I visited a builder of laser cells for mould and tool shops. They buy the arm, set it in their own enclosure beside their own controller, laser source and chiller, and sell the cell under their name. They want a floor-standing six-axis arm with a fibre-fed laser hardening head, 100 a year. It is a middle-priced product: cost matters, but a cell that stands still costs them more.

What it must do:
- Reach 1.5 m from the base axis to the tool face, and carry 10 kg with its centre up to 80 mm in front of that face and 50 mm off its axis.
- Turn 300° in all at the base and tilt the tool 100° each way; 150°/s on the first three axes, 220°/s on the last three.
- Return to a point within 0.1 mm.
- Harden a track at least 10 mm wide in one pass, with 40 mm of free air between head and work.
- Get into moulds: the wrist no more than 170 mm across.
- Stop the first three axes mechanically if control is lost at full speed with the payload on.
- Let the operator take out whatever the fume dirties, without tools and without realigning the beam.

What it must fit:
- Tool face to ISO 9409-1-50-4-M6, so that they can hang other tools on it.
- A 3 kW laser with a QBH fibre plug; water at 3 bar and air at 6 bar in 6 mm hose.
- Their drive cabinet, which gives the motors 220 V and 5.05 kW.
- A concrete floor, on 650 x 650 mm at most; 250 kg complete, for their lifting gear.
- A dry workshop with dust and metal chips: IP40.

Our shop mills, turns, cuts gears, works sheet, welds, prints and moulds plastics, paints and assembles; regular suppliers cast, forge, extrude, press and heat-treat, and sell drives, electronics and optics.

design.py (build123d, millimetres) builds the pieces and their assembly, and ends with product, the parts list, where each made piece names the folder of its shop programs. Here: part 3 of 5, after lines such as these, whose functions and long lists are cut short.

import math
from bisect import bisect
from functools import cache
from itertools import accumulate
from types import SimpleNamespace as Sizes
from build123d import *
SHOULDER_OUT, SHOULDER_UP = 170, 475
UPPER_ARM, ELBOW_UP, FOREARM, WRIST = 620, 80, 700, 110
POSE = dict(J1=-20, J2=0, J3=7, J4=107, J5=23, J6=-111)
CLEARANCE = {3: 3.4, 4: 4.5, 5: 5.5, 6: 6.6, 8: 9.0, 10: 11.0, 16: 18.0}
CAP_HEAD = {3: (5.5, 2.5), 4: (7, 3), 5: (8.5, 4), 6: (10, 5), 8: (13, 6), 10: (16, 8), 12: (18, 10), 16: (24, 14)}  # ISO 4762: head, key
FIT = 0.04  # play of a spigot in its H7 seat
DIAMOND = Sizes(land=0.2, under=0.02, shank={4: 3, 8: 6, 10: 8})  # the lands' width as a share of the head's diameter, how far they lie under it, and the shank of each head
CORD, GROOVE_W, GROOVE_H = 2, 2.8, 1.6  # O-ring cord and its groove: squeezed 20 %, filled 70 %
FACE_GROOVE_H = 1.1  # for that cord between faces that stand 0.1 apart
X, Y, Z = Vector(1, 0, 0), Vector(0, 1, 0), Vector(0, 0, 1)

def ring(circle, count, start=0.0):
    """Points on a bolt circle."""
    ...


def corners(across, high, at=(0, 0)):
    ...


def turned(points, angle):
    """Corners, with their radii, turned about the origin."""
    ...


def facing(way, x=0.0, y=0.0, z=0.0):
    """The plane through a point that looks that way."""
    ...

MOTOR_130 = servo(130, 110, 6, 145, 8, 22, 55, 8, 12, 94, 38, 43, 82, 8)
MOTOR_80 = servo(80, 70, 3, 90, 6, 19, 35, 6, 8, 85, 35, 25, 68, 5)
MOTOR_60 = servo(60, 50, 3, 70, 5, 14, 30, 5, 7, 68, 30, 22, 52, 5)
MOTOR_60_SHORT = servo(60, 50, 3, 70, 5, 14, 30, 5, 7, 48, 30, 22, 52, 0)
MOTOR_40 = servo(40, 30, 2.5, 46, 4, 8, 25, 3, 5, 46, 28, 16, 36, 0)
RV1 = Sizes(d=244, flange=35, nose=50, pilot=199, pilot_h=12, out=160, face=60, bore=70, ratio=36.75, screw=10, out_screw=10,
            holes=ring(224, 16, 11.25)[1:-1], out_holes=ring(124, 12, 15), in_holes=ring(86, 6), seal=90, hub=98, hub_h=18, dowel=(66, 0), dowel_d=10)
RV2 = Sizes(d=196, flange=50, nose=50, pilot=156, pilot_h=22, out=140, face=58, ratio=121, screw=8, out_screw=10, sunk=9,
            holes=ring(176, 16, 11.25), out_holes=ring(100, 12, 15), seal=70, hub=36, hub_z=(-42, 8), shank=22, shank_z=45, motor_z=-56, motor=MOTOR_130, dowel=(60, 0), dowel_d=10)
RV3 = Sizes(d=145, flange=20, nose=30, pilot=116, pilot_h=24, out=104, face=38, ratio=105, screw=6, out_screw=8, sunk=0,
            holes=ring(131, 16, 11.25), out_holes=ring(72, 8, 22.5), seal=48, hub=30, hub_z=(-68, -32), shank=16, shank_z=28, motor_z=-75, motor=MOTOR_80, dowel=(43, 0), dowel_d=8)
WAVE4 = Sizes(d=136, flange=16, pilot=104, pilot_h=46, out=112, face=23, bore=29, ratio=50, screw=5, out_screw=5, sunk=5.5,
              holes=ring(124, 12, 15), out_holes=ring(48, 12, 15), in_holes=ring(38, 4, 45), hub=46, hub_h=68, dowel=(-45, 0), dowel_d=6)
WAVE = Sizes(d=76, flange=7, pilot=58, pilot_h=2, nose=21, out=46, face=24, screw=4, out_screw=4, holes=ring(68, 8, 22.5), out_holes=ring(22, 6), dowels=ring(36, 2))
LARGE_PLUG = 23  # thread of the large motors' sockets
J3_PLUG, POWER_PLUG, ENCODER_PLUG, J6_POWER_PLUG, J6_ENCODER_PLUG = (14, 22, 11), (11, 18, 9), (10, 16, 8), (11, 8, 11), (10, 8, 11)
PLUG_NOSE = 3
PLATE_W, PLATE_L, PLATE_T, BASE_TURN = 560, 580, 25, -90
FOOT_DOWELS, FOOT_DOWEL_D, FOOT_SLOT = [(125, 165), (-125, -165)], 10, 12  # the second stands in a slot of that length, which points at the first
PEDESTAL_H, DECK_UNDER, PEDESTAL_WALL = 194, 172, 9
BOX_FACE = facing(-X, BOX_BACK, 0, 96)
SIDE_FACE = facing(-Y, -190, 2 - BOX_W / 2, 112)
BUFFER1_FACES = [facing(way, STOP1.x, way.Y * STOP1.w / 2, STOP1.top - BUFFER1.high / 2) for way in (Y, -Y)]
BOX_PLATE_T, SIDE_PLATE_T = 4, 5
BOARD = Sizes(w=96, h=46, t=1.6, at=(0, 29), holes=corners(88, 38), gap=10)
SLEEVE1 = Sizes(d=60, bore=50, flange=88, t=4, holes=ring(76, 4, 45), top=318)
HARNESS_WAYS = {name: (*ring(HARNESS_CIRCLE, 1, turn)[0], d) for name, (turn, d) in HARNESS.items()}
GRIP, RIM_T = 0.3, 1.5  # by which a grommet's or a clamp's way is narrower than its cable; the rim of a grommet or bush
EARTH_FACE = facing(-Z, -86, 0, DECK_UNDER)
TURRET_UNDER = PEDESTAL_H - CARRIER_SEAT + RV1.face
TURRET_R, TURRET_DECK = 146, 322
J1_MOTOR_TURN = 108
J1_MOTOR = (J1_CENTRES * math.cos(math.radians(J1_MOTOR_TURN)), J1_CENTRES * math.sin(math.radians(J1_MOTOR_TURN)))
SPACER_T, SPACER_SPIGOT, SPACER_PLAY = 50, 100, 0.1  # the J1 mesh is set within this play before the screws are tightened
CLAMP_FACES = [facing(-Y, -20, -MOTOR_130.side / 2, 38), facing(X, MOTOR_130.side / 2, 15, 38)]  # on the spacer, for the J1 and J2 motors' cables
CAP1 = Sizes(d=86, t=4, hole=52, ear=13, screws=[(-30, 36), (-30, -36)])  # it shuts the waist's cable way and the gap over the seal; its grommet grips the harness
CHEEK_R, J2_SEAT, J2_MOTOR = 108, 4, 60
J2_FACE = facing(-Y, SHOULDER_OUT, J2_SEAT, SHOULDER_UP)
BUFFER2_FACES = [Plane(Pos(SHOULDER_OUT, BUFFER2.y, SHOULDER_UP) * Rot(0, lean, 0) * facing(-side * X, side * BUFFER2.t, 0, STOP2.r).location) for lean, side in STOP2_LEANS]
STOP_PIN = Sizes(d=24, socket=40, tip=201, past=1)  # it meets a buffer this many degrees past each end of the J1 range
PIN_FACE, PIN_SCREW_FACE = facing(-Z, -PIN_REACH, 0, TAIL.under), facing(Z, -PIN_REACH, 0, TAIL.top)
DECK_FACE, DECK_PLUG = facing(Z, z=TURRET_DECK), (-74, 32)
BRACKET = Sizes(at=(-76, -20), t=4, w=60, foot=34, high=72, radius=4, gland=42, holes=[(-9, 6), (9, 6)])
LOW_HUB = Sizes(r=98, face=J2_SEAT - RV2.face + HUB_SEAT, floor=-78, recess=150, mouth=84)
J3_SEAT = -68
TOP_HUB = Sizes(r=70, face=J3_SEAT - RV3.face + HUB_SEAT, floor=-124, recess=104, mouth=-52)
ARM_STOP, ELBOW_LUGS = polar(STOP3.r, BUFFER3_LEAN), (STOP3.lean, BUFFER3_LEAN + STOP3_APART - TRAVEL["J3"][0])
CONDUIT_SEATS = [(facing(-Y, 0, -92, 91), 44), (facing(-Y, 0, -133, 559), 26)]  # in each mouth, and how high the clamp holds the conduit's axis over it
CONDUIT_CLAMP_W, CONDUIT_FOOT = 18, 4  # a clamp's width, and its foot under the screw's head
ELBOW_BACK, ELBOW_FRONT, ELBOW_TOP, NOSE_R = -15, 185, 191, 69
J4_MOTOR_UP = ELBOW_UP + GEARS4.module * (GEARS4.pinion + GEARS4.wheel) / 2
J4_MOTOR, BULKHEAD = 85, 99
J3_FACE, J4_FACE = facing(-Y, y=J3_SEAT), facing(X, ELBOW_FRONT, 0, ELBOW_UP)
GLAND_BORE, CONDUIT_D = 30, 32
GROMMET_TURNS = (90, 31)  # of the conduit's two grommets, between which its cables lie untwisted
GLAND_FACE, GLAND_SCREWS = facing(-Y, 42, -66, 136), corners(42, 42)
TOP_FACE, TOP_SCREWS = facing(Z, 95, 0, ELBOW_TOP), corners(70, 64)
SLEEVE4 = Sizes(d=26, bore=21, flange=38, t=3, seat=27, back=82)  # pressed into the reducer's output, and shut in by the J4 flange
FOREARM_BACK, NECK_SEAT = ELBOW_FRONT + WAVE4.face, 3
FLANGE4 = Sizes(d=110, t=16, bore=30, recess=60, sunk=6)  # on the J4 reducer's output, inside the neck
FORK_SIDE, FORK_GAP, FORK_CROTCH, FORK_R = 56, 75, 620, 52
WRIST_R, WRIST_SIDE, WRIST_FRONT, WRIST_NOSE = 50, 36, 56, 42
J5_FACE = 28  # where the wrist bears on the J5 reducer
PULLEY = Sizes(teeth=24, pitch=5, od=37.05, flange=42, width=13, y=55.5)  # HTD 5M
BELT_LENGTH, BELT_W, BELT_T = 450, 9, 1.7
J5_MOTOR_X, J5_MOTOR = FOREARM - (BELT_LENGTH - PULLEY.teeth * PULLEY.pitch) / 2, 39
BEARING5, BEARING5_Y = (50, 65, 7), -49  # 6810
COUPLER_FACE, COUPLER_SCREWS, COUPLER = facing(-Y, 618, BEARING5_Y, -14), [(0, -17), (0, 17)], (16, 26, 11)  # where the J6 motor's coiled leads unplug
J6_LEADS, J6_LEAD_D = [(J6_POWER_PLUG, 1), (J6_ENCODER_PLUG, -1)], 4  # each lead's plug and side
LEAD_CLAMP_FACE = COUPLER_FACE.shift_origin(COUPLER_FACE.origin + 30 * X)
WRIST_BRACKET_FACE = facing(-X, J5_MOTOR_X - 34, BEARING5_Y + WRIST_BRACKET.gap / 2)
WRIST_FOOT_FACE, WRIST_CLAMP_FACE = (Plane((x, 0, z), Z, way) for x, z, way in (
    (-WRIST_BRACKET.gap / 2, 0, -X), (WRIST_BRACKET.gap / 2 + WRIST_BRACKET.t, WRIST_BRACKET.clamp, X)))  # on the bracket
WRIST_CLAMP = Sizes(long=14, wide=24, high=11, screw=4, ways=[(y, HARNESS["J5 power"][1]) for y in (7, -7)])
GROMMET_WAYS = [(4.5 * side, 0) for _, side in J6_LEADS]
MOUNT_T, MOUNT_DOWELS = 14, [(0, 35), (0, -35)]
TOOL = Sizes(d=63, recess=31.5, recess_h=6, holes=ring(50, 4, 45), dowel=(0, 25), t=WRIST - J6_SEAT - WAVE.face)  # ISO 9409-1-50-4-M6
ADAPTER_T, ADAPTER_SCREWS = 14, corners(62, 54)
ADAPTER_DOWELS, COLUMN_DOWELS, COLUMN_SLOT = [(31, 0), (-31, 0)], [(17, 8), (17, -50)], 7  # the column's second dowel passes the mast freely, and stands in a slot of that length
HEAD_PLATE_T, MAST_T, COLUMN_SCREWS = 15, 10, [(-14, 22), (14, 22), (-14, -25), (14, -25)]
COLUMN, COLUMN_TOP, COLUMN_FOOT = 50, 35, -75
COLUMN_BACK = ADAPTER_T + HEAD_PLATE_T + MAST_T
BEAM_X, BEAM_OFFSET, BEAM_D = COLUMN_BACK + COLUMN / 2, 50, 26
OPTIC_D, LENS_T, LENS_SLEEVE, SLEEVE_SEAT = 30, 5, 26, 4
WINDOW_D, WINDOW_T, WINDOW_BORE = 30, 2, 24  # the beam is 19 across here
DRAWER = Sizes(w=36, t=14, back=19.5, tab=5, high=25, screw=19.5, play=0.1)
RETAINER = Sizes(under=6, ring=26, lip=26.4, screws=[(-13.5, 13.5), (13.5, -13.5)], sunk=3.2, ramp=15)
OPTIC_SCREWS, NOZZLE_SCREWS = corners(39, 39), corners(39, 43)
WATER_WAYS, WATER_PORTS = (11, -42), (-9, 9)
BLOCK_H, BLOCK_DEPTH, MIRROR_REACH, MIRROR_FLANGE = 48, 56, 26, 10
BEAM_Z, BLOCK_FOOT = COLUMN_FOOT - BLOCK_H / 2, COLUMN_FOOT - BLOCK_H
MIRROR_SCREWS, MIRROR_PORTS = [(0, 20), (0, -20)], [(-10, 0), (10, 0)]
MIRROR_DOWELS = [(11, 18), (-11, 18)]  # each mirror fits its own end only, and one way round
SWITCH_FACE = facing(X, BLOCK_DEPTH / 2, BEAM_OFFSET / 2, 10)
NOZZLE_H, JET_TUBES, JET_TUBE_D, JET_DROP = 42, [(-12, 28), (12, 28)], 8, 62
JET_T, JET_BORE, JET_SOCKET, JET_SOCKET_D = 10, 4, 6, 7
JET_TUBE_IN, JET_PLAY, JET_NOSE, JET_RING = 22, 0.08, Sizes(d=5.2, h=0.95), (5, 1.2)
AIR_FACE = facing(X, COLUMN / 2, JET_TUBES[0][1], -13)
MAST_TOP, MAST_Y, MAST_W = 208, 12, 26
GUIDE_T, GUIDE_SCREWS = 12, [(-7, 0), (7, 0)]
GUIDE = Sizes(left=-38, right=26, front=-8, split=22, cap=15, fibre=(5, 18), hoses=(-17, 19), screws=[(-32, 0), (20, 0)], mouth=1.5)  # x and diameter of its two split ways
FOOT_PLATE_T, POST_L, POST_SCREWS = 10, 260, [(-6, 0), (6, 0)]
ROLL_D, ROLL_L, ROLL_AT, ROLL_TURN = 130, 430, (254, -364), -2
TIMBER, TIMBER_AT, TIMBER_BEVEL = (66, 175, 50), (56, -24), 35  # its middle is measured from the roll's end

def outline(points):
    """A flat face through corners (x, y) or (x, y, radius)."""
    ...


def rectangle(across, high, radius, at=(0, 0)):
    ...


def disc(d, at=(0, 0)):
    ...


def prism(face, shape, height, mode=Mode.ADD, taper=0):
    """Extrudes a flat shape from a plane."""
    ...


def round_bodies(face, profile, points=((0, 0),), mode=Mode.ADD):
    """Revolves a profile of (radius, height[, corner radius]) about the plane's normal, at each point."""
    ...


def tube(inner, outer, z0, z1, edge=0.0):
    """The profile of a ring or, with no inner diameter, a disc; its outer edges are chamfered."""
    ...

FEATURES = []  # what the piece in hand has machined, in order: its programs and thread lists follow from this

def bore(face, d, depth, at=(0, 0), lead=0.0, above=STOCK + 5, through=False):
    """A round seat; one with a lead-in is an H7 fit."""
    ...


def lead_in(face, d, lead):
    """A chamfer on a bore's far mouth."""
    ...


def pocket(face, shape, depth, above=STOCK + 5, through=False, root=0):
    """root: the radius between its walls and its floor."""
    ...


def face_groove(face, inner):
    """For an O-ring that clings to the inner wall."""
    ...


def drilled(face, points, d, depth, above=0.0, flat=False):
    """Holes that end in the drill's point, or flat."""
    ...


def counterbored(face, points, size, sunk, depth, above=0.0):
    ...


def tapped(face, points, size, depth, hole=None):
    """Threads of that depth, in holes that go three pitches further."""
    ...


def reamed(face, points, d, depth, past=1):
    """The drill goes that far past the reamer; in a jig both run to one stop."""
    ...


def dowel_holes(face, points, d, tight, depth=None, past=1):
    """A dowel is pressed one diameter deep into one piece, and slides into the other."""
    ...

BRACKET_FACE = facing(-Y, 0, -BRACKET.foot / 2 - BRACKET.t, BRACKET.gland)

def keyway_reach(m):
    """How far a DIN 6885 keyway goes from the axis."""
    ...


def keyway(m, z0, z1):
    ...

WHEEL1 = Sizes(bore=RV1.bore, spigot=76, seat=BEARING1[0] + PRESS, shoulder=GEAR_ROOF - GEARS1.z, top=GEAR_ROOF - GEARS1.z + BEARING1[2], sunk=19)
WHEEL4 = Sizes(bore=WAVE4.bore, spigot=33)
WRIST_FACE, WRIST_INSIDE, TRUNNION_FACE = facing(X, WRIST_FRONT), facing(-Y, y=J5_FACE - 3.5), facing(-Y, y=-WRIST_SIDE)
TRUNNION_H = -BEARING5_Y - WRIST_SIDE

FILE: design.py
def make_mirror_block():
    """About the point where the beam meets the first mirror."""
    length = BEAM_OFFSET + 2 * MIRROR_REACH
    top, foot = facing(Z, z=BLOCK_H / 2), facing(-Z, 0, BEAM_OFFSET, -BLOCK_H / 2)
    with BuildPart() as part:
        prism(top, rectangle(BLOCK_DEPTH, length, 0, (0, BEAM_OFFSET / 2)), -BLOCK_H)
        for end, dowel in zip((facing(-Y, y=-MIRROR_REACH), facing(Y, y=BEAM_OFFSET + MIRROR_REACH)), MIRROR_DOWELS):
            bore(end, OPTIC_D, length / 2, lead=0.5, through=True)
            tapped(end, MIRROR_SCREWS, 3, 7)
            dowel_holes(end, [dowel], 4, True, 5)
        bore(top, OPTIC_D, SLEEVE_SEAT, lead=0.5)
        for side, d in ((top, BEAM_D), (foot, WINDOW_BORE)):
            bore(side, d, BLOCK_H / 2 - 6, through=True)
        lead_in(foot, WINDOW_BORE, 0.5)
        ramp = rectangle(50, 30, 11, (0, 15)).rotate(Axis.Z, -RETAINER.ramp)  # it eases the drawer's seal under the block
        pocket(facing(Y, COLUMN / 2, BEAM_OFFSET + MIRROR_REACH, -BLOCK_H / 2), ramp, MIRROR_REACH + DRAWER.w / 2, above=0)
        tapped(SWITCH_FACE, [(0, 0)], 4, 7.5)
        counterbored(facing(-Z, z=-BLOCK_H / 2), OPTIC_SCREWS, 4, 5, BLOCK_H)
        tapped(foot, NOZZLE_SCREWS, 4, 8)
    return part.part


NOZZLE_OUTLINE = (COLUMN, 64, 0, (0, 4))
DRAWER_FACE = facing(X, COLUMN / 2, 0, -DRAWER.screw)


def make_window_block():
    """About the beam, under the mirror block."""
    top, foot = facing(Z), facing(-Z, z=-NOZZLE_H)
    tubes = [(x, -y) for x, y in JET_TUBES]
    with BuildPart() as part:
        prism(top, rectangle(*NOZZLE_OUTLINE), -NOZZLE_H)
        pocket(top, rectangle(60, DRAWER.w, 6, (30 - DRAWER.back, 0)), DRAWER.t)
        bore(top.offset(-DRAWER.t), WINDOW_BORE, NOZZLE_H - DRAWER.t, above=0, through=True)
        tapped(DRAWER_FACE, [(0, 0)], 4, 8.5)
        counterbored(foot, NOZZLE_SCREWS, 4, 8, NOZZLE_H)
        for at in tubes:
            bore(foot, JET_TUBE_D, JET_TUBE_IN, at, lead=0.5)
        drilled(foot.offset(-JET_TUBE_IN), tubes, JET_BORE, NOZZLE_H - JET_TUBE_IN + AIR_FACE.origin.Z)
        tapped(AIR_FACE, [(0, 0)], 5, 5, hole=COLUMN / 2 + JET_TUBES[1][0] + 2)  # air way
        tapped(facing(Y, 0, 36, 10 - NOZZLE_H), [(x, 0) for x, _ in JET_TUBES], 4, 6, hole=7.5)
    return part.part


def drawer_outline():
    d, half = DRAWER, DRAWER.w / 2 - DRAWER.play
    return outline([(0.5 - d.back, half, 6), (0.5 - d.back, -half, 6), (COLUMN / 2 + d.tab, -half, 2), (COLUMN / 2 + d.tab, half, 2)])


RETAINER_OUTLINE = (2 * DRAWER.back - 1, DRAWER.w - 2 * DRAWER.play, 6)


def make_window_drawer():
    """It draws out to the front by its thumb screw, with the window and its retainer."""
    d, top, bed = DRAWER, facing(Z, z=-DRAWER.play), facing(Z, z=-RETAINER.under)
    with BuildPart() as part:
        prism(top, drawer_outline(), d.play - d.high)
        pocket(top, rectangle(COLUMN, 56, 9, (RETAINER_OUTLINE[0] / 2 + d.play - COLUMN / 2, 0)), RETAINER.under - d.play)
        bore(bed, WINDOW_D + 0.1, WINDOW_T + d.play, above=0)
        bore(bed, WINDOW_BORE, d.t - RETAINER.under, above=0, through=True)
        pocket(facing(-Z, z=-d.high), rectangle(COLUMN + 6, 56, 9, (-3, 0)), d.high - d.t)
        counterbored(facing(-Z, z=-d.t), [(x, -y) for x, y in RETAINER.screws], 3, RETAINER.sunk, d.t - RETAINER.under)
        drilled(DRAWER_FACE.offset(d.tab), [(0, 0)], CLEARANCE[4], d.tab + 0.5)
    return part.part


def make_window_retainer():
    top, thick = facing(Z, z=-DRAWER.play), RETAINER.under - DRAWER.play
    with BuildPart() as part:
        prism(top, rectangle(*RETAINER_OUTLINE), -thick)
        bore(top, WINDOW_BORE, thick, through=True)
        tapped(top, RETAINER.screws, 3, thick + 1, hole=thick + 2)
        for face in (top, facing(-Z, z=-RETAINER.under)):
            face_groove(face, RETAINER.lip)
    return part.part


def jet_tube_profile():
    """z = 0 is the shoulder that stands on the cross jet."""
    r, spigot, slide, nose = (d / 2 for d in (JET_TUBE_D, JET_SOCKET_D - 0.06, JET_TUBE_D - JET_PLAY, JET_NOSE.d))
    foot, top = 0.5 - JET_SOCKET, JET_DROP + JET_TUBE_IN
    return [(JET_BORE / 2, foot), (spigot - 0.3, foot), (spigot, foot + 0.3), (spigot, 0), (r, 0), (r, JET_DROP - 1), (slide, JET_DROP - 0.5),
            (slide, top - JET_NOSE.h - 0.1), (slide - 0.1, top - JET_NOSE.h), (nose, top - JET_NOSE.h), (nose, top - 0.2), (nose - 0.2, top), (JET_BORE / 2, top)]


def make_jet_tube():
    with BuildPart() as part:
        round_bodies(Plane.XY, jet_tube_profile())
    return part.part


JET_OUTLINE, JET_WINDOW, JET_SLIT = (48, 76, 4, (0, -2)), (36, 55, 6, (0, -6.5)), Sizes(d=25, z=-8, width=1.2, y=18, sweep=10)


def make_cross_jet():
    """About the beam; air leaves by the slit and blows the fume aside."""
    top = facing(Z)
    with BuildPart() as part:
        prism(top, rectangle(*JET_OUTLINE), -JET_T)
        pocket(top, rectangle(*JET_WINDOW), JET_T, through=True)
        drilled(top, JET_TUBES, JET_SOCKET_D, JET_SOCKET, flat=True)
        drilled(top, JET_TUBES, JET_BORE, 8.5, flat=True)
        prism(facing(Z, z=JET_SLIT.z), rectangle(JET_SLIT.d + JET_SLIT.sweep, JET_SLIT.d, JET_SLIT.d / 2 - 0.01, (0, JET_SLIT.y)), JET_SLIT.width, Mode.SUBTRACT)
    return part.part


# ================================================================ bought units: servo motors, z = 0 at the flange's face, the shaft along z, sockets toward y
def motor_bores(m):
    """Diameters of the rotor's journal and core."""
    return m.shaft + 6, round(0.5 * m.side)


def motor_shell(m, z0, z1):
    """A length of the square housing, its corners relieved for the screws."""
    a, inner = m.side / 2, m.holes[0][0] - CAP_HEAD[m.screw][0] / 2 - 1
    quarter = [(a, inner), (inner, inner, 0.06 * m.side), (inner, a)]
    prism(facing(Z, z=z0), outline([p for k in range(4) for p in turned(quarter, 90 * k)]), z1 - z0)


def socket_places(m):
    """Where the plugs seat: power and brake, then encoder. The J6 motor's lie flush, behind the trunnion's bore."""
    if m is MOTOR_40:
        return [facing(Y, 0, m.side / 2, x - WRIST_FRONT) for x, _ in GROMMET_WAYS]
    aside, across = (0, m.cap) if m is MOTOR_130 else (m.side / 5, m.side)
    return [facing(Y, aside, m.side / 2 + 1, -m.stator - m.brake / 2), facing(Y, 0, across / 2 + 1, m.encoder / 2 - m.length)]


def plug_nose(face, plug, mode=Mode.ADD):
    """A latching plug's nose, keyed by a cut corner, and its barb."""
    x = plug[0] / 2 - 1
    prism(face, outline([(x, 3), (-x, 3), (-x, -3), (x - 1.5, -3), (x, -1.5)]), -PLUG_NOSE, mode)
    prism(face.offset(-PLUG_NOSE), rectangle(4, 0.8, 0, (0, 3)), 1, mode)


def socket(m, face, plug):
    if m is MOTOR_130:
        d = LARGE_PLUG
        round_bodies(face, [(0, -d / 3), (d / 2 + 2, -d / 3), (d / 2 + 2, 0), (d / 2, 0), (d / 2, d / 2 - 1), (0, d / 2 - 1)])
        FEATURES.append(Sizes(kind="stud", face=face.offset(d / 2 - 1), points=[(0, 0)], size=d, depth=d / 2 - 1, pitch=1))
    else:
        prism(face, rectangle(plug[0] + 2, 10, 1), (m.cap - m.side) / 2 - 3)
        plug_nose(face, plug, Mode.SUBTRACT)

def make_motor_stator(m):
    journal, core = motor_bores(m)
    with BuildPart() as part:
        prism(Plane.XY, rectangle(m.side, m.side, 0.08 * m.side), -m.flange)
        round_bodies(Plane.XY, tube(0, m.spigot - FIT, -1, m.spigot_h, 0.4))
        motor_shell(m, -m.stator, -m.flange)
        round_bodies(Plane.XY, tube(0, journal + 0.06, -m.stator, m.spigot_h), mode=Mode.SUBTRACT)
        round_bodies(Plane.XY, tube(0, core + 1, 6 - m.stator, -m.flange), mode=Mode.SUBTRACT)
        drilled(Plane.XY, m.holes, CLEARANCE[m.screw], m.flange, flat=True)
    return part.part


def make_motor_brake(m):
    journal, core = motor_bores(m)
    back = -m.stator - m.brake
    with BuildPart() as part:
        motor_shell(m, back, -m.stator)
        round_bodies(Plane.XY, tube(0, journal + 0.06, back, -m.stator), mode=Mode.SUBTRACT)
        round_bodies(Plane.XY, tube(0, 1.4 * core, back + 5.7, back + 10.3), mode=Mode.SUBTRACT)
        if m is MOTOR_130:  # the heads of its tie bolts
            round_bodies(facing(-Z, z=back), tube(0, 10, -1, 5, 0.6), corners(108, 68))
        if m is MOTOR_40:
            for face, (plug, _) in zip(socket_places(m), J6_LEADS):
                plug_nose(face, plug, Mode.SUBTRACT)
        else:
            socket(m, socket_places(m)[0], J3_PLUG if m is MOTOR_80 else POWER_PLUG)
    return part.part


def make_motor_encoder(m):
    front, r = -m.stator - m.brake, m.cap / 2
    with BuildPart() as part:
        round_bodies(Plane.XY, [(0, -m.length), (r, -m.length, 0.07 * m.cap), (r, front), (r - 5, front), (r - 5, 4 - m.length), (0, 4 - m.length)])
        if m is MOTOR_130:  # the sunk field on its end, and the lugs and heads of its screws
            round_bodies(facing(-Z, z=-m.length), tube(0, m.cap - 16, -0.6, 0), mode=Mode.SUBTRACT)
            round_bodies(facing(-Z, z=front), [(0, 0), (6, 0), (6, 4), (3.5, 4), (3.5, 8, 0.6), (0, 8)], ring(m.cap + 8, 4, 55))
        if m is not MOTOR_40:
            socket(m, socket_places(m)[1], ENCODER_PLUG)
    return part.part


def key(m, z0, z1):
    """A DIN 6885 key, h9 in a JS9 keyway, drawn at the loose end of that fit: more play would be lost motion at the tool."""
    prism(facing(X, 0, 0, (z0 + z1) / 2), rectangle(m.key - FIT, z1 - z0, m.key / 2 - 0.1), keyway_reach(m) - 0.2)


def make_motor_rotor(m):
    journal, core = motor_bores(m)
    r, back = m.shaft / 2 - 0.01, -m.stator - m.brake
    with BuildPart() as part:
        round_bodies(Plane.XY, [(0, m.shaft_l), (r - 0.5, m.shaft_l), (r, m.shaft_l - 0.5), (r, m.spigot_h + 1), (journal / 2, m.spigot_h + 1), (journal / 2, back - 5), (0, back - 5)])
        round_bodies(Plane.XY, tube(0, core, 6.1 - m.stator, -m.flange - 0.1))  # magnets
        round_bodies(Plane.XY, tube(0, 1.4 * core - 1, back + 6, back + 10))  # brake disc
        round_bodies(Plane.XY, tube(0, m.cap * 0.55, back - 6, back - 5))  # code disc
        key(m, m.spigot_h + 6, m.shaft_l - 2)
        if m.tip:
            tapped(facing(Z, z=m.shaft_l), [(0, 0)], m.tip, 3 * m.tip)
    return part.part


def plug_tail(d):
    """Where the cable leaves an angled plug."""
    return 0, -1.5 * d, d + 2


def make_motor_plug(d):
    """Keyed and angled; its tail points to the motor's shaft."""
    _, reach, high = plug_tail(d)
    with BuildPart() as part:
        round_bodies(Plane.XY, [(d / 2, 0), (d / 2 + 2, 0), (d / 2 + 2, d / 2), (d / 2 + 1, d / 2), (d / 2 + 1, 1.5 * d + 2, 3), (0, 1.5 * d + 2), (0, d / 2), (d / 2, d / 2)])
        round_bodies(facing(-Y, z=high), tube(0, d - 1, 0, -reach, 0.6))
        FEATURES.append(Sizes(kind="tap", face=facing(-Z), points=[(0, 0)], size=d, depth=d / 2, pitch=1))
    return part.part


def make_latching_plug(plug):
    """The cable leaves a long one at its end, toward the motor's shaft, and a short one at its top."""
    wide, long, high = plug
    with BuildPart() as part:
        prism(Plane.XY, rectangle(wide, long, 1, (0, 4 - long / 2)), high)
        plug_nose(Plane.XY, plug)
    return part.part


# ================================================================ bought units: reducers, each with its main bearing
def groove(face, bore_d):
    """For an O-ring of that bore."""
    middle = bore_d + CORD
    round_bodies(face, tube(middle - GROOVE_W, middle + GROOVE_W, -GROOVE_H, 0), mode=Mode.SUBTRACT)


def race(d, z0, z1, play=0.0, mode=Mode.ADD):
    """The main bearing, drawn as a collar in its groove."""
    round_bodies(Plane.XY, tube(0, d + 2 * play, z0 - play, z1 + play), mode=mode)


def case_ring(r):
    return r.pilot + 2


def make_cycloidal_case(r):
    with BuildPart() as part:
        round_bodies(Plane.XY, tube(r.out + 0.1, r.pilot - FIT, -r.pilot_h, r.nose, 0.7))
        round_bodies(Plane.XY, tube(r.out + 0.1, r.d, 0, r.flange, 1))
        race(r.out + 6, 4 - r.pilot_h, r.nose - 6, 0.05, Mode.SUBTRACT)
        groove(facing(-Z), case_ring(r))
        drilled(Plane.XY.offset(r.flange), r.holes, CLEARANCE[r.screw], r.flange + 0.1, flat=True)
        if r is RV2:
            drilled(Plane.XY.offset(r.flange), r.holes, CAP_HEAD[r.screw][0] + 1, r.sunk, flat=True)
    return part.part


def make_cycloidal_carrier(r):
    front = facing(Z, z=r.face)
    with BuildPart() as part:
        round_bodies(Plane.XY, tube(0, r.out - FIT, 1 - r.pilot_h, r.face, 0.5))
        race(r.out + 6, 4 - r.pilot_h, r.nose - 6)
        if r is RV1:
            round_bodies(Plane.XY, tube(0, r.bore, -r.pilot_h, r.face), mode=Mode.SUBTRACT)
            race(r.hub, -r.pilot_h, 20, 0.05, Mode.SUBTRACT)
            race(r.hub + 8, 4, 16, 0.05, Mode.SUBTRACT)
        else:
            round_bodies(Plane.XY, tube(0, r.shank + 0.1, -r.pilot_h, r.face), mode=Mode.SUBTRACT)
            round_bodies(Plane.XY, tube(0, r.hub + 2, -r.pilot_h, 12), mode=Mode.SUBTRACT)
            race(r.shank + 8, 15, 25, 0.05, Mode.SUBTRACT)
        groove(front, r.seal)  # inside the screws, so that no hole passes it by
        tapped(front, r.out_holes, r.out_screw, 2 * r.out_screw)
        dowel_holes(front, [r.dowel], r.dowel_d, False)
    return part.part


def make_cycloidal_input(r):
    m = r.motor
    end = r.motor_z + m.shaft_l
    with BuildPart() as part:
        round_bodies(Plane.XY, tube(0, r.hub, *r.hub_z, 0.5))
        round_bodies(Plane.XY, tube(0, r.shank, r.hub_z[1] - 1, r.shank_z))
        race(r.shank + 8, 15, 25)
        round_bodies(Plane.XY, tube(0, m.shaft, r.hub_z[0], end), mode=Mode.SUBTRACT)
        round_bodies(Plane.XY, tube(0, CLEARANCE[m.tip], end, r.shank_z), mode=Mode.SUBTRACT)
        keyway(m, r.hub_z[0], end)
    return part.part


def hollow_input(r, spigot, end, collar, screw):
    back = facing(-Z, z=-r.hub_h)
    round_bodies(Plane.XY, tube(0, r.hub, -r.hub_h, end))
    race(r.hub + 8, *collar)
    round_bodies(Plane.XY, tube(0, r.bore, -r.hub_h, end), mode=Mode.SUBTRACT)
    bore(back, spigot, 3.5, lead=0.4)
    tapped(back, r.in_holes, screw, 2.5 * screw)


def make_j1_reducer_input():
    with BuildPart() as part:
        hollow_input(RV1, WHEEL1.spigot, 20, (4, 16), 5)
    return part.part


def make_j4_reducer_input():
    with BuildPart() as part:
        hollow_input(WAVE4, WHEEL4.spigot, -6, (-36, -20), 3)
    return part.part


def make_j4_reducer_case():
    r = WAVE4
    with BuildPart() as part:
        round_bodies(Plane.XY, tube(0, r.pilot - FIT, -r.pilot_h, 1, 0.7))
        round_bodies(Plane.XY, tube(0, r.d, 0, r.flange, 0.7))
        race(r.hub, -r.pilot_h, 0, 0.05, Mode.SUBTRACT)
        race(r.hub + 8, -36, -20, 0.05, Mode.SUBTRACT)
        race(84, -5, r.flange, 0.05, Mode.SUBTRACT)
        race(94, 0, 6, 0.05, Mode.SUBTRACT)
        race(r.out, 9, r.flange, 0.5, Mode.SUBTRACT)
        groove(facing(-Z), case_ring(r))
        drilled(Plane.XY.offset(r.flange), r.holes, CLEARANCE[r.screw], r.flange + 0.1, flat=True)
        drilled(Plane.XY.offset(r.flange), r.holes, CAP_HEAD[r.screw][0] + 0.7, r.sunk, flat=True)
    return part.part


def make_j4_reducer_output():
    r, front = WAVE4, facing(Z, z=WAVE4.face)
    with BuildPart() as part:
        race(84, -5, 10)
        race(94, 0, 6)
        round_bodies(Plane.XY, tube(0, r.out - FIT, 9, r.face, 0.5))
        bore(front, SLEEVE4.seat, r.face + 5, lead=0.3)
        tapped(front, r.out_holes, r.out_screw, 12)
        dowel_holes(front, [r.dowel], r.dowel_d, False)
    return part.part


def make_wrist_reducer_case():
    r = WAVE
    with BuildPart() as part:
        round_bodies(Plane.XY, tube(0, r.pilot - FIT, -r.pilot_h, r.nose, 0.4))
        round_bodies(Plane.XY, tube(0, r.d, 0, r.flange, 0.4))
        race(16, -r.pilot_h, 12, 0.05, Mode.SUBTRACT)
        race(40, 3, 9, 0.05, Mode.SUBTRACT)
        race(r.out, 12.5, r.nose, 0.03, Mode.SUBTRACT)
        race(52, 14, 19, 0.05, Mode.SUBTRACT)
        drilled(Plane.XY.offset(r.flange), r.holes, CLEARANCE[r.screw], r.flange + 0.1, flat=True)
    return part.part


def make_wrist_reducer_output():
    r = WAVE
    with BuildPart() as part:
        round_bodies(Plane.XY, tube(0, r.out - FIT, 12.5, r.face, 0.3))
        race(52, 14, 19)
        tapped(facing(Z, z=r.face), r.out_holes, r.out_screw, 8)
        reamed(facing(Z, z=r.face), r.dowels, 4.03, 6)
    return part.part


def make_j5_wave_generator():
    m, end = MOTOR_60_SHORT, J5_FACE + WAVE.face - J5_MOTOR - MOTOR_60_SHORT.shaft_l
    with BuildPart() as part:
        race(16, J5_FACE + WAVE.face - PULLEY.y, 12)
        race(40, 3, 9)
        round_bodies(Plane.XY, tube(0, m.shaft - 0.02, end, 0, 0.5))
        key(m, end + 2, -4)
    return part.part


def make_j6_wave_generator():
    with BuildPart() as part:
        race(16, -8, 12)
        race(40, 3, 9)
        round_bodies(Plane.XY, tube(0, MOTOR_40.shaft, -8, 12), mode=Mode.SUBTRACT)
        keyway(MOTOR_40, -8, 12)
    return part.part


# ================================================================ bought parts
def make_pulley():
    p, m = PULLEY, MOTOR_60_SHORT
    with BuildPart() as part:
        with BuildSketch():
            Circle(p.od / 2)
            with PolarLocations(p.od / 2 - 0.6, p.teeth):
                Circle(1.5, mode=Mode.SUBTRACT)
        extrude(amount=p.width)
        for z in (0, p.width - 1):
            round_bodies(Plane.XY, tube(0, p.flange, z, z + 1))
        round_bodies(Plane.XY, tube(0, m.shaft, 0, p.width), mode=Mode.SUBTRACT)
        keyway(m, 0, p.width)
        tapped(facing(X, p.od / 2, 0, p.width / 2), [(0, 0)], 4, p.od / 2 - keyway_reach(m), hole=p.od / 2 - keyway_reach(m) + 0.1)
    return part.part


def make_belt():
    with BuildPart() as part:
        with BuildSketch():
            SlotCenterToCenter(FOREARM - J5_MOTOR_X, PULLEY.od + 2 * BELT_T)
            SlotCenterToCenter(FOREARM - J5_MOTOR_X, PULLEY.od, mode=Mode.SUBTRACT)
        extrude(amount=BELT_W / 2, both=True)
    return part.part


def make_bearing_ring(size, outer):
    """A sealed ball bearing's ring; the balls are drawn as a rib on the inner one."""
    bore_d, d, width = size
    middle = (bore_d + d) / 2
    with BuildPart() as part:
        round_bodies(Plane.XY, tube(middle + 0.1, d, 0, width, 0.3) if outer else tube(bore_d, middle, 0, width))
        if not outer:
            lead_in(facing(-Z), bore_d, 0.4)
            lead_in(facing(Z, z=width), bore_d, 0.4)
        play = 0.03 * outer
        round_bodies(Plane.XY, tube(middle - 1, middle + 3 + 2 * play, width / 3 - play, 2 * width / 3 + play), mode=Mode.SUBTRACT if outer else Mode.ADD)
    return part.part


def make_lip_seal(size):
    shaft, d, width = size
    with BuildPart() as part:
        r, lip = d / 2 + 0.15, shaft / 2 - 0.3  # as it is before fitting
        round_bodies(Plane.XY, [(r, 0), (r, width), (r - 1.5, width), (r - 1.5, 1.5), (lip + 2, 1.5), (lip + 2, width - 1), (lip, width - 2), (lip + 0.7, 0)])
    return part.part


def make_o_ring(bore_d, cord):
    with BuildPart() as part:
        Torus((bore_d + cord) / 2, cord / 2)
    return part.part


def hex_socket(top, across, depth):
    prism(facing(Z, z=top), outline(ring(across / math.cos(math.pi / 6), 6)), -depth, Mode.SUBTRACT)


@cache
def make_cap_screw(size, length):
    (head, across), r, edge = CAP_HEAD[size], size / 2, min(0.12 * size, 0.6)
    with BuildPart() as part:
        round_bodies(Plane.XY, [(0, -length), (r - edge, -length), (r, edge - length), (r, 0), (head / 2, 0), (head / 2, 0.9 * size), (0.45 * head, size), (0, size)])
        hex_socket(size, across, 0.55 * size)
    return part.part


@cache
def make_set_screw(size, length):
    with BuildPart() as part:
        round_bodies(Plane.XY, tube(0, size, -length, 0, 0.1 * size))
        hex_socket(0, size / 2, 0.4 * length)
    return part.part


def make_water_plug():
    FEATURES.append(Sizes(kind="stud", face=facing(Z), points=[(0, 0)], size=5, depth=5))
    return make_set_screw(5, 5)


def make_dowel(d, length):
    with BuildPart() as part:
        round_bodies(Plane.XY, tube(0, d, 0, length, 0.1 * d))
    return part.part


def make_diamond_pin(d, length, head):
    """Its head stands on z = 0, with the lands on y; the thinner round shank above is pressed in."""
    land, r, shank, lead = DIAMOND.land * d, (d - DIAMOND.under) / 2, DIAMOND.shank[d] / 2, 0.1 * d
    shoulder = math.sqrt(r * r - land * land / 4)
    with BuildPart() as part:
        round_bodies(Plane.XY, [(0, 0), (r - lead, 0), (r, lead), (r, head), (shank, head), (shank, length - lead), (shank - lead, length), (0, length)])
        for side in (1, -1):
            relief = [(land / 2, shoulder), (land / 2 + shoulder * math.tan(math.radians(30)), 0), (land / 2, -shoulder), (land / 2, -d), (d, -d), (d, d), (land / 2, d)]
            prism(Plane.XY, outline([(side * x, y) for x, y in relief]), head, Mode.SUBTRACT)
    return part.part


def make_washer(bore_d, d, thick):
    with BuildPart() as part:
        round_bodies(Plane.XY, tube(bore_d, d, 0, thick))
    return part.part


def make_buffer(b):
    """Polyurethane bonded to a steel foot, which the screws clamp; round if it has no height."""
    with BuildPart() as part:
        prism(Plane.XY, rectangle(b.across, b.high, 3) if b.high else disc(b.across), b.t)
        fillet(part.faces().sort_by(Axis.Z)[-1].edges(), 2)
        counterbored(facing(Z, z=b.t), b.screws, b.screw, b.t - b.foot, b.t)
    return part.part


def ribbed(hole, length):
    """The shank of a rubber bush, from its tip: two barbs grip the hole."""
    r = hole / 2
    return [(r - 0.6, -length), (r + 0.4, -0.7 * length), (r, -0.7 * length), (r + 0.4, -0.35 * length), (r, -0.35 * length), (r, 0)]


def make_cable_bush(hole, length):
    with BuildPart() as part:
        r = hole / 2
        round_bodies(Plane.XY, [(r - 2, -length), *ribbed(hole, length), (r + 3.5, 0), (r + 3.5, RIM_T), (r - 2, RIM_T, 1.4)])
    return part.part


def gripping_ways(top, ways, length):
    """The ways (x, y, cable) of a grommet."""
    for x, y, d in ways:
        drilled(facing(Z, z=top), [(x, y)], d - GRIP, top + length, flat=True)


def make_rubber_plug(hole, length, ways=(), flange=0):
    """Blind, or gripping the cables that pass it."""
    r, rim = hole / 2, (flange or hole + 4) / 2
    with BuildPart() as part:
        round_bodies(Plane.XY, [(0, -length), (r - 0.6, -length), (r + 0.2, 2 - length), (r + 0.2, 0), (rim, 0), (rim, RIM_T), (0, RIM_T)])
        gripping_ways(RIM_T, ways, length)
    return part.part


WAIST_GROMMET_H = 5


def make_waist_grommet():
    """Its bead springs out under the cap."""
    r, under = CAP1.hole / 2, -CAP1.t
    with BuildPart() as part:
        round_bodies(Plane.XY, [(0, under - 3), (r - 0.5, under - 3), (r + 1.2, under), (r + 0.2, under), (r + 0.2, 0), (r + 4, 0), (r + 4, WAIST_GROMMET_H, 2), (0, WAIST_GROMMET_H)])
        gripping_ways(WAIST_GROMMET_H, HARNESS_WAYS.values(), 3 - under)
    return part.part


ARMOUR_D = 12  # of the fibre's linked armour


def make_fibre_bush():
    """The guide's cap squeezes it on to the fibre's armour."""
    inner, r, low, high = (ARMOUR_D - GRIP) / 2, GUIDE.fibre[1] / 2, -2, GUIDE_T + 2
    with BuildPart() as part:
        round_bodies(Plane.XY, [(inner, low, 3), (r + 2, low), (r + 2, 0), (r + 0.4, 0), (r + 0.4, GUIDE_T), (r + 2, GUIDE_T), (r + 2, high), (inner, high, 3)])
    return part.part


STOP_COLLAR = Sizes(d=24, long=12)


def make_stop_collar():
    """Its two halves, which snap shut round the fibre's armour, are drawn as one"""
    with BuildPart() as part:
        round_bodies(Plane.XY, tube(ARMOUR_D - GRIP, STOP_COLLAR.d, 0, STOP_COLLAR.long, 1))
    return part.part


def make_cable_clamp(c):
    """Its two halves are drawn as one"""
    with BuildPart() as part:
        prism(Plane.XY, rectangle(c.long, c.wide, 2), c.high)
        for y, d in c.ways:
            drilled(facing(X, c.long / 2, y, c.high / 2), [(0, 0)], d - GRIP, c.long, flat=True)
        drilled(facing(Z, z=c.high), [(0, 0)], CLEARANCE[c.screw], c.high)
    return part.part


def make_conduit_clamp(high):
    """Its ribs catch in the conduit's corrugation. They are left off, and its hinged lid is drawn shut"""
    wide, outer = CONDUIT_CLAMP_W, CONDUIT_D + 8
    with BuildPart() as part:
        round_bodies(Plane.XY, tube(0, wide - 1, 0, high))
        round_bodies(facing(Y, z=high), tube(0, outer, -wide / 2, wide / 2, 1))
        round_bodies(facing(Y, z=high), tube(0, CONDUIT_D - GRIP, -wide, wide), mode=Mode.SUBTRACT)
        counterbored(facing(Z, z=high + outer / 2), [(0, 0)], 6, high + outer / 2 - CONDUIT_FOOT, high + outer / 2)
    return part.part


LUG_T, LUG_REACH, LUG_BARREL = 1, 22, 6


def make_earth_lug():
    with BuildPart() as part:
        prism(Plane.XY, disc(12), LUG_T)
        prism(Plane.XY, rectangle(4, 8, 0, (0, 8)), LUG_T)
        round_bodies(facing(Y, z=LUG_BARREL / 2), tube(0, LUG_BARREL - 0.4, 10, LUG_REACH))
        drilled(facing(Z, z=LUG_T), [(0, 0)], 6.4, LUG_T, flat=True)
    return part.part


def coupler_socket(end, side):
    return facing(end, end.X * COUPLER[0] / 2, side * COUPLER[1] / 4, COUPLER[2] / 2)


def make_lead_coupler():
    """Two keyed sockets at each end."""
    long, wide, high = COUPLER
    with BuildPart() as part:
        prism(Plane.XY, rectangle(long, wide, 1), high)
        prism(Plane.XY, rectangle(9, wide + 16, 3), 3)
        for plug, side in J6_LEADS:
            for end in (X, -X):
                plug_nose(coupler_socket(end, side), plug, Mode.SUBTRACT)
        drilled(facing(Z, z=3), COUPLER_SCREWS, CLEARANCE[3], 3, flat=True)
    return part.part


def make_conduit_fitting():
    with BuildPart() as part:
        prism(Plane.XY, rectangle(54, 54, 6), 4)
        round_bodies(Plane.XY, tube(0, 42, 3, 32, 1.5))
        round_bodies(Plane.XY, [(0, 0), (GLAND_BORE / 2, 0), (GLAND_BORE / 2, 14), (CONDUIT_D / 2 + 0.2, 14), (CONDUIT_D / 2 + 0.2, 32), (0, 32)], mode=Mode.SUBTRACT)
        drilled(facing(Z, z=4), GLAND_SCREWS, CLEARANCE[4], 5)
    return part.part


def make_panel_socket(s):
    r = s.d / 2
    with BuildPart() as part:
        prism(Plane.XY, rectangle(s.flange, s.flange, 5), 4)
        round_bodies(Plane.XY, [(0, -18), (r, -18), (r, 30), (r - 3, 30), (r - 3, 14), (0, 14)])
        prism(facing(Z, z=14), rectangle(4, 4, 0, (0, r - 4)), 14)  # the key
        drilled(facing(Z, z=4), s.holes, CLEARANCE[4], 5)
    return part.part


def make_board_spacer():
    with BuildPart() as part:
        prism(Plane.XY, outline(ring(6.3, 6)), BOARD.gap)
        round_bodies(Plane.XY, tube(0, 3, -BOX_PLATE_T, 1))
        FEATURES.append(Sizes(kind="stud", face=facing(Z), points=[(0, 0)], size=3, depth=BOX_PLATE_T))
        tapped(facing(Z, z=BOARD.gap), [(0, 0)], 3, 6)
    return part.part


FITTING_H = 16


def make_hose_fitting():
    with BuildPart() as part:
        prism(Plane.XY, outline(ring(11.5, 6)), 6)
        round_bodies(Plane.XY, [(0, -3.5), (2.5, -3.5), (2.5, 1), (4.8, 1), (4.8, FITTING_H), (0, FITTING_H)])
        round_bodies(Plane.XY, [(0, -3.5), (1.3, -3.5), (1.3, 7), (3.1, 7), (3.1, FITTING_H), (0, FITTING_H)], mode=Mode.SUBTRACT)
        FEATURES.append(Sizes(kind="stud", face=facing(Z), points=[(0, 0)], size=5, depth=3.5))
    return part.part


def make_copper_mirror(dowel):
    """z = 0 bears on the block; the face looks to y. The focusing mirror's facets are drawn as a flat"""
    back = facing(Z, z=MIRROR_FLANGE)
    with BuildPart() as part:
        round_bodies(Plane.XY, tube(0, OPTIC_D - FIT, -MIRROR_REACH - 13, 1))
        split(bisect_by=Plane((0, 0, -MIRROR_REACH), X, (0, 1, -1)), keep=Keep.BOTTOM)
        prism(Plane.XY, rectangle(BLOCK_DEPTH, BLOCK_H, 1), MIRROR_FLANGE)
        counterbored(back, MIRROR_SCREWS, 3, 4, MIRROR_FLANGE)
        dowel_holes(facing(-Z, *dowel), [(0, 0)], 4, False, 6)
        tapped(back, MIRROR_PORTS, 5, 5, hole=MIRROR_FLANGE + 14)
        round_bodies(facing(X, z=-12), tube(0, 4, -10, 10), mode=Mode.SUBTRACT)
    return part.part


def make_lens():
    with BuildPart() as part:
        with BuildSketch(Plane.XZ):
            with BuildLine():
                Polyline((0, LENS_T), (OPTIC_D / 2 - 0.05, LENS_T), (OPTIC_D / 2 - 0.05, 0), (BEAM_D / 2 - 0.5, 0))
                ThreePointArc((BEAM_D / 2 - 0.5, 0), (6.3, -1.5), (0, -2))
                Line((0, -2), (0, LENS_T))
            make_face()
        revolve(axis=Axis.Z)
    return part.part


def make_window():
    with BuildPart() as part:
        round_bodies(Plane.XY, tube(0, WINDOW_D - 0.1, 0, WINDOW_T))
    return part.part


def make_thumb_screw():
    with BuildPart() as part:
        round_bodies(Plane.XY, [(0, -12), (2, -12), (2, 0), (4, 0), (4, 6), (8, 6, 0.5), (8, 9.5, 0.5), (0, 9.5)])
        FEATURES.append(Sizes(kind="stud", face=facing(Z), points=[(0, 0)], size=4, depth=12))
    return part.part


SWITCH_H = 8


def make_thermal_switch():
    with BuildPart() as part:
        prism(Plane.XY, outline(ring(11.5, 6)), SWITCH_H)
        round_bodies(Plane.XY, tube(0, 4, -6, 1))
        FEATURES.append(Sizes(kind="stud", face=facing(Z), points=[(0, 0)], size=4, depth=6))
    return part.part


FIBRE_SOCKET_H, FIBRE_FLANGE, FIBRE_PLUG_H, NIPPLE_L = 55, 3, 60, 18
NIPPLES = [facing(Y, z=z) for z in (13, 23)]  # of the fibre plug's water jacket


def make_fibre_socket():
    """Its bayonet is drawn as a thread"""
    with BuildPart() as part:
        round_bodies(Plane.XY, [(8, -4), (BEAM_D / 2 - 0.1, -4), (BEAM_D / 2 - 0.1, 0), (14, 0), (14, 22), (15, 24), (15, FIBRE_SOCKET_H - 3), (12, FIBRE_SOCKET_H), (8, FIBRE_SOCKET_H)])
        prism(Plane.XY, rectangle(COLUMN, COLUMN, 2) - disc(BEAM_D), FIBRE_FLANGE)
        drilled(facing(Z, z=FIBRE_FLANGE), OPTIC_SCREWS, CLEARANCE[3], FIBRE_FLANGE + 0.5)
        FEATURES.append(Sizes(kind="tap", face=facing(Z, z=FIBRE_SOCKET_H), points=[(0, 0)], size=16, depth=20, pitch=1))
    return part.part


def make_fibre_plug():
    with BuildPart() as part:
        round_bodies(Plane.XY, [(0, -45), (5, -45), (5, -18), (8, -18), (8, 0), (9, 0), (9, 8), (7.5, 9), (7.5, FIBRE_PLUG_H - 12), (5, FIBRE_PLUG_H), (0, FIBRE_PLUG_H)])
        for face in NIPPLES:
            round_bodies(face, tube(0, 8.5, 6, NIPPLE_L))
            round_bodies(face, [(0, 4), (2, 4), (2, 9), (3.1, 9), (3.1, NIPPLE_L), (0, NIPPLE_L)], mode=Mode.SUBTRACT)
        round_bodies(Plane.XY, tube(6, 12, 10, 26), mode=Mode.SUBTRACT)  # the jacket
        FEATURES.append(Sizes(kind="stud", face=facing(Z), points=[(0, 0)], size=16, depth=18, pitch=1))
    return part.part


COUPLING_PORTS = range(-42, 43, 14)


def make_supply_coupling():
    with BuildPart() as part:
        prism(Plane.XY, rectangle(108, 40, 5), 24)
        round_bodies(facing(-Y, 0, -19, 12), tube(0, 12, 0, 14, 0.7), [(x, 0) for x in COUPLING_PORTS])
    return part.part


def make_steel_roll():
    with BuildPart() as part:
        round_bodies(Plane.XY, tube(0, ROLL_D, 0, ROLL_L))
        drilled(facing(-Z), [(0, 0)], 8, 10)
    return part.part


def make_timber_chock():
    with BuildPart() as part:
        Box(*TIMBER, align=(Align.CENTER, Align.CENTER, Align.MIN))
        with Locations(Pos(-TIMBER_AT[0], -TIMBER_AT[1] - 1, PLATE_T + ROLL_D / 2) * Rot(0, -TIMBER_BEVEL, 0)):  # the bevel that the roll lies against
            Box(ROLL_D, ROLL_L, ROLL_D, align=(Align.CENTER, Align.MIN, Align.CENTER), mode=Mode.SUBTRACT)
    return part.part


# ================================================================ where the links and units stand
BASE = Pos(0, 0, PLATE_T) * Rot(0, 0, BASE_TURN)
TURRET = BASE * Rot(0, 0, POSE["J1"])
ARM = TURRET * Pos(SHOULDER_OUT, 0, SHOULDER_UP) * Rot(0, POSE["J2"], 0)
ELBOW = ARM * Pos(0, 0, UPPER_ARM) * Rot(0, POSE["J3"], 0)
FORK = ELBOW * Pos(0, 0, ELBOW_UP) * Rot(POSE["J4"], 0, 0)
HAND = FORK * Pos(FOREARM, 0, 0) * Rot(0, POSE["J5"], 0)
FLANGE = HAND * Pos(WRIST, 0, 0) * Rot(POSE["J6"], 0, 0)


def on(link, face, x=0.0, y=0.0, z=0.0, turn=0.0):
    return link * face.location * Pos(x, y, z) * Rot(0, 0, turn)


def spread(place, points, z=0.0):
    return [place * Pos(x, y, z) for x, y in points]


def over(place, z=0.0):
    """The same place, looking the other way."""
    return place * Pos(0, 0, z) * Rot(180, 0, 0)


BOX, SIDE = on(BASE, BOX_FACE), on(BASE, SIDE_FACE)
BOARD_AT = over(BOX * Pos(*BOARD.at), -BOARD.gap)
SLEEVE1_AT = BASE * Pos(0, 0, DECK_UNDER)
CASE1 = on(TURRET, facing(-Z, z=TURRET_UNDER), turn=-J1_MOTOR_TURN)
CARRIER1 = on(BASE, facing(-Z, z=TURRET_UNDER))
WHEEL1_AT = over(CASE1, -RV1.hub_h)
MOTOR1 = on(TURRET, facing(-Z, *J1_MOTOR, TURRET_DECK + SPACER_T))
ROTOR1 = MOTOR1 * Rot(0, 0, -J1_MOTOR_TURN)
BRACKET_AT = on(TURRET, DECK_FACE, *BRACKET.at)
CASE2, CARRIER2 = on(TURRET, J2_FACE), on(ARM, facing(-Y, y=J2_SEAT))
MOTOR2 = CASE2 * Pos(0, 0, RV2.motor_z) * Rot(0, 0, 180)
CASE3, CARRIER3 = on(ELBOW, J3_FACE), on(ARM, facing(-Y, 0, J3_SEAT, UPPER_ARM))
MOTOR3 = CASE3 * Pos(0, 0, RV3.motor_z)
CASE4, OUTPUT4 = on(ELBOW, J4_FACE), on(FORK, facing(X, ELBOW_FRONT))
INPUT4 = CASE4 * Rot(0, 0, 90)
WHEEL4_AT = over(INPUT4, -WAVE4.hub_h)
MOTOR4 = on(ELBOW, facing(X, J4_MOTOR, 0, J4_MOTOR_UP), turn=180)
ROTOR4 = MOTOR4 * Rot(0, 0, -90)
FLANGE4_AT, SLEEVE4_AT = OUTPUT4 * Pos(0, 0, WAVE4.face), over(OUTPUT4, WAVE4.face)
J4_BUSHES = [SLEEVE4_AT * Pos(0, 0, FOREARM_BACK - SLEEVE4.back), over(SLEEVE4_AT, -SLEEVE4.t)]
WRIST_BRACKET_AT, LEAD_CLAMP_AT = on(FORK, WRIST_BRACKET_FACE), on(FORK, LEAD_CLAMP_FACE)
WRIST_CLAMPS = [on(WRIST_BRACKET_AT, WRIST_CLAMP_FACE, z=k * WRIST_CLAMP.high) for k in range(2)]
CASE5, OUTPUT5 = on(FORK, facing(-Y, FOREARM, J5_FACE + WAVE.face)), on(HAND, facing(-Y, 0, J5_FACE + WAVE.face))
INPUT5 = CASE5 * Rot(0, 0, 90)
PLATE5 = on(FORK, facing(Y, J5_MOTOR_X, J5_MOTOR))
MOTOR5 = PLATE5 * Rot(0, 0, -90)
PULLEYS = [on(FORK, facing(Y, x, PULLEY.y), turn=-90) for x in (J5_MOTOR_X, FOREARM)]
BEARING5_AT = on(FORK, facing(Y, FOREARM, BEARING5_Y))
COVERS = [on(FORK, facing(way, y=way.Y * FORK_SIDE)) for way in (Y, -Y)]
MOUNT, GROMMET = on(HAND, WRIST_FACE), on(HAND, TRUNNION_FACE, z=TRUNNION_H + 3)
MOTOR6, CASE6 = MOUNT * Rot(0, 0, 90), MOUNT * Pos(0, 0, MOUNT_T)
TOOL_AT, HEAD = on(FLANGE, facing(X, -TOOL.t)), on(FLANGE, facing(X))
OUTPUT6 = TOOL_AT * Pos(0, 0, -WAVE.face)
COLUMN_AT = FLANGE * Pos(BEAM_X, 0, 0)
BLOCK_AT = COLUMN_AT * Pos(0, 0, BEAM_Z)
NOZZLE_AT = COLUMN_AT * Pos(0, BEAM_OFFSET, BLOCK_FOOT)
MIRRORS = [on(BLOCK_AT, facing(-Y, y=-MIRROR_REACH)), on(BLOCK_AT, facing(Y, y=BEAM_OFFSET + MIRROR_REACH))]
LENS_AT = COLUMN_AT * Pos(0, 0, COLUMN_FOOT + LENS_SLEEVE - SLEEVE_SEAT)
WINDOW_AT, SWITCH_AT = NOZZLE_AT * Pos(0, 0, -RETAINER.under - DRAWER.play - WINDOW_T), on(BLOCK_AT, SWITCH_FACE)

WINDOW_RINGS = [NOZZLE_AT * Pos(0, 0, z) for z in ((FACE_GROOVE_H - DRAWER.play) / 2 - RETAINER.under, -(FACE_GROOVE_H + DRAWER.play) / 2)]
FIBRE_AT = COLUMN_AT * Pos(0, 0, COLUMN_TOP)
QBH_PORTS = [on(FIBRE_AT * Pos(0, 0, FIBRE_SOCKET_H), face) for face in NIPPLES]
POST_AT = on(ELBOW, TOP_FACE, z=FOOT_PLATE_T, turn=90)
GUIDES = [on(FLANGE, facing(Z, COLUMN_BACK - MAST_T / 2, MAST_Y, MAST_TOP), turn=90), POST_AT * Pos(0, 0, POST_L)]
CONDUIT_ENDS = [on(BRACKET_AT, BRACKET_FACE), on(ELBOW, GLAND_FACE)]
CONDUIT_GROMMETS = [over(CONDUIT_ENDS[0], -BRACKET.t) * Rot(0, 0, GROMMET_TURNS[0]), over(CONDUIT_ENDS[1]) * Rot(0, 0, GROMMET_TURNS[1])]
CONDUIT_CLAMPS = [on(ARM, seat) for seat, _ in CONDUIT_SEATS]
CAP1_AT, PIN_AT = on(TURRET, DECK_FACE), on(TURRET, PIN_FACE, z=-STOP_PIN.socket)
LARGE_PLUGS = [on(motor, face, turn=turn) for motor, turns in ((MOTOR1, (-90, -90)), (MOTOR2, (90, 180))) for face, turn in zip(socket_places(MOTOR_130), turns)]
POWER_PLUGS, ENCODER_PLUGS = ([on(motor, socket_places(m)[k]) for motor, m in ((MOTOR3, MOTOR_80), (MOTOR4, MOTOR_60), (MOTOR5, MOTOR_60_SHORT))] for k in (0, 1))
COUPLER_AT = on(FORK, COUPLER_FACE)
J6_PLUGS = [[on(MOTOR6, face), *[on(COUPLER_AT, coupler_socket(end, side)) for end in (X, -X)]] for face, (_, side) in zip(socket_places(MOTOR_40), J6_LEADS)]
HEAD_FITTINGS = [*spread(on(COLUMN_AT, facing(-Y, y=-COLUMN / 2)), [(x, z) for z in WATER_WAYS for x in WATER_PORTS]), *spread(MIRRORS[0], MIRROR_PORTS, MIRROR_FLANGE),
                 *spread(MIRRORS[1], MIRROR_PORTS, MIRROR_FLANGE), on(NOZZLE_AT, AIR_FACE)]
FLOOR_LOOP = Sizes(at=(170, 1520), r=420)  # of the fibre, behind the robot; the hoses lie inside it
COUPLING_AT = Pos(300, 640, 0) * Rot(0, 0, 160)
ROLL = on(Pos(*ROLL_AT, PLATE_T + ROLL_D / 2) * Rot(0, 0, ROLL_TURN), facing(Y))
CHOCK = Pos(*ROLL_AT) * Rot(0, 0, ROLL_TURN) * Pos(*TIMBER_AT)
RING_LIFT = GROOVE_H / 2
J1_BUFFERS, J2_BUFFERS = [on(BASE, face) for face in BUFFER1_FACES], [on(TURRET, face) for face in BUFFER2_FACES]
SPACER_AT, EARTH = on(TURRET, DECK_FACE, *J1_MOTOR), on(BASE, EARTH_FACE)
CLAMPS = [on(SPACER_AT, face) for face in CLAMP_FACES]
EARTH_LUGS = [EARTH, EARTH * Pos(0, 0, LUG_T) * Rot(0, 0, 180)]
EARTH_WASHER_T = 0.7
LOW_FLOOR, TOP_FLOOR = on(ARM, facing(-Y, y=LOW_HUB.floor)), on(ARM, facing(-Y, 0, TOP_HUB.floor, UPPER_ARM))
CROTCH = on(FORK, facing(X, FORK_CROTCH + 2))
J3_BUFFER = on(ARM, facing(Y, ARM_STOP[0], TOP_HUB.face, UPPER_ARM + ARM_STOP[1]))
SPIGOT_RINGS = {  # the spigot's diameter, and the flanges that it stands on
    "Large motor ring": (MOTOR_130.spigot, [MOTOR1, MOTOR2]), "Spacer ring": (SPACER_SPIGOT, [over(SPACER_AT)]),
    "J3 motor ring": (MOTOR_80.spigot, [MOTOR3]), "J4 motor ring": (MOTOR_60.spigot, [MOTOR4]),
    "J1 sleeve ring": (SLEEVE1.d, [SLEEVE1_AT]),
}


def output_dowel(reducer, output, body_name, host):
    d = reducer.dowel_d
    return d, 2 * d - 1, body_name, host, spread(output, [reducer.dowel], reducer.face - d)


DOWELS = {  # diameter, length, body, the piece that they are pressed into, places
    "Foot dowel": (FOOT_DOWEL_D, 2 * FOOT_DOWEL_D, "base", "Floor plate", spread(BASE, FOOT_DOWELS, -FOOT_DOWEL_D)),
    "J1 dowel": output_dowel(RV1, CARRIER1, "base", "Pedestal"),
    "J2 dowel": output_dowel(RV2, CARRIER2, "upper arm", "Upper arm"),
    "J3 dowel": output_dowel(RV3, CARRIER3, "upper arm", "Upper arm"),
    "J4 dowel": (WAVE4.dowel_d, FLANGE4.t + 2 * WAVE4.dowel_d, "forearm", "J4 flange", spread(FLANGE4_AT, [WAVE4.dowel], -WAVE4.dowel_d)),
    "J5 dowel": (4, 11, "wrist", "Wrist body", spread(OUTPUT5, WAVE.dowels, WAVE.face - 5)),
    "Mount dowel": (4, 16, "wrist", "Wrist body", spread(MOUNT, MOUNT_DOWELS, -8)),
    "J6 dowel": (4, 9, "head", "Tool flange", spread(OUTPUT6, WAVE.dowels, WAVE.face - 5)),
    "Tool dowel": (6, 14, "head", "Tool flange", spread(HEAD, [TOOL.dowel], -7)),
    "Adapter dowel": (5, 12, "head", "Head adapter", spread(HEAD, ADAPTER_DOWELS, ADAPTER_T - 5)),
    "Collimator dowel": (5, 24, "head", "Collimator", spread(HEAD, COLUMN_DOWELS, COLUMN_BACK - MAST_T - 7)),
    "Mirror dowel": (4, 10, "head", "Mirror block", [end * Pos(*at, -5) for end, at in zip(MIRRORS, MIRROR_DOWELS)]),
}
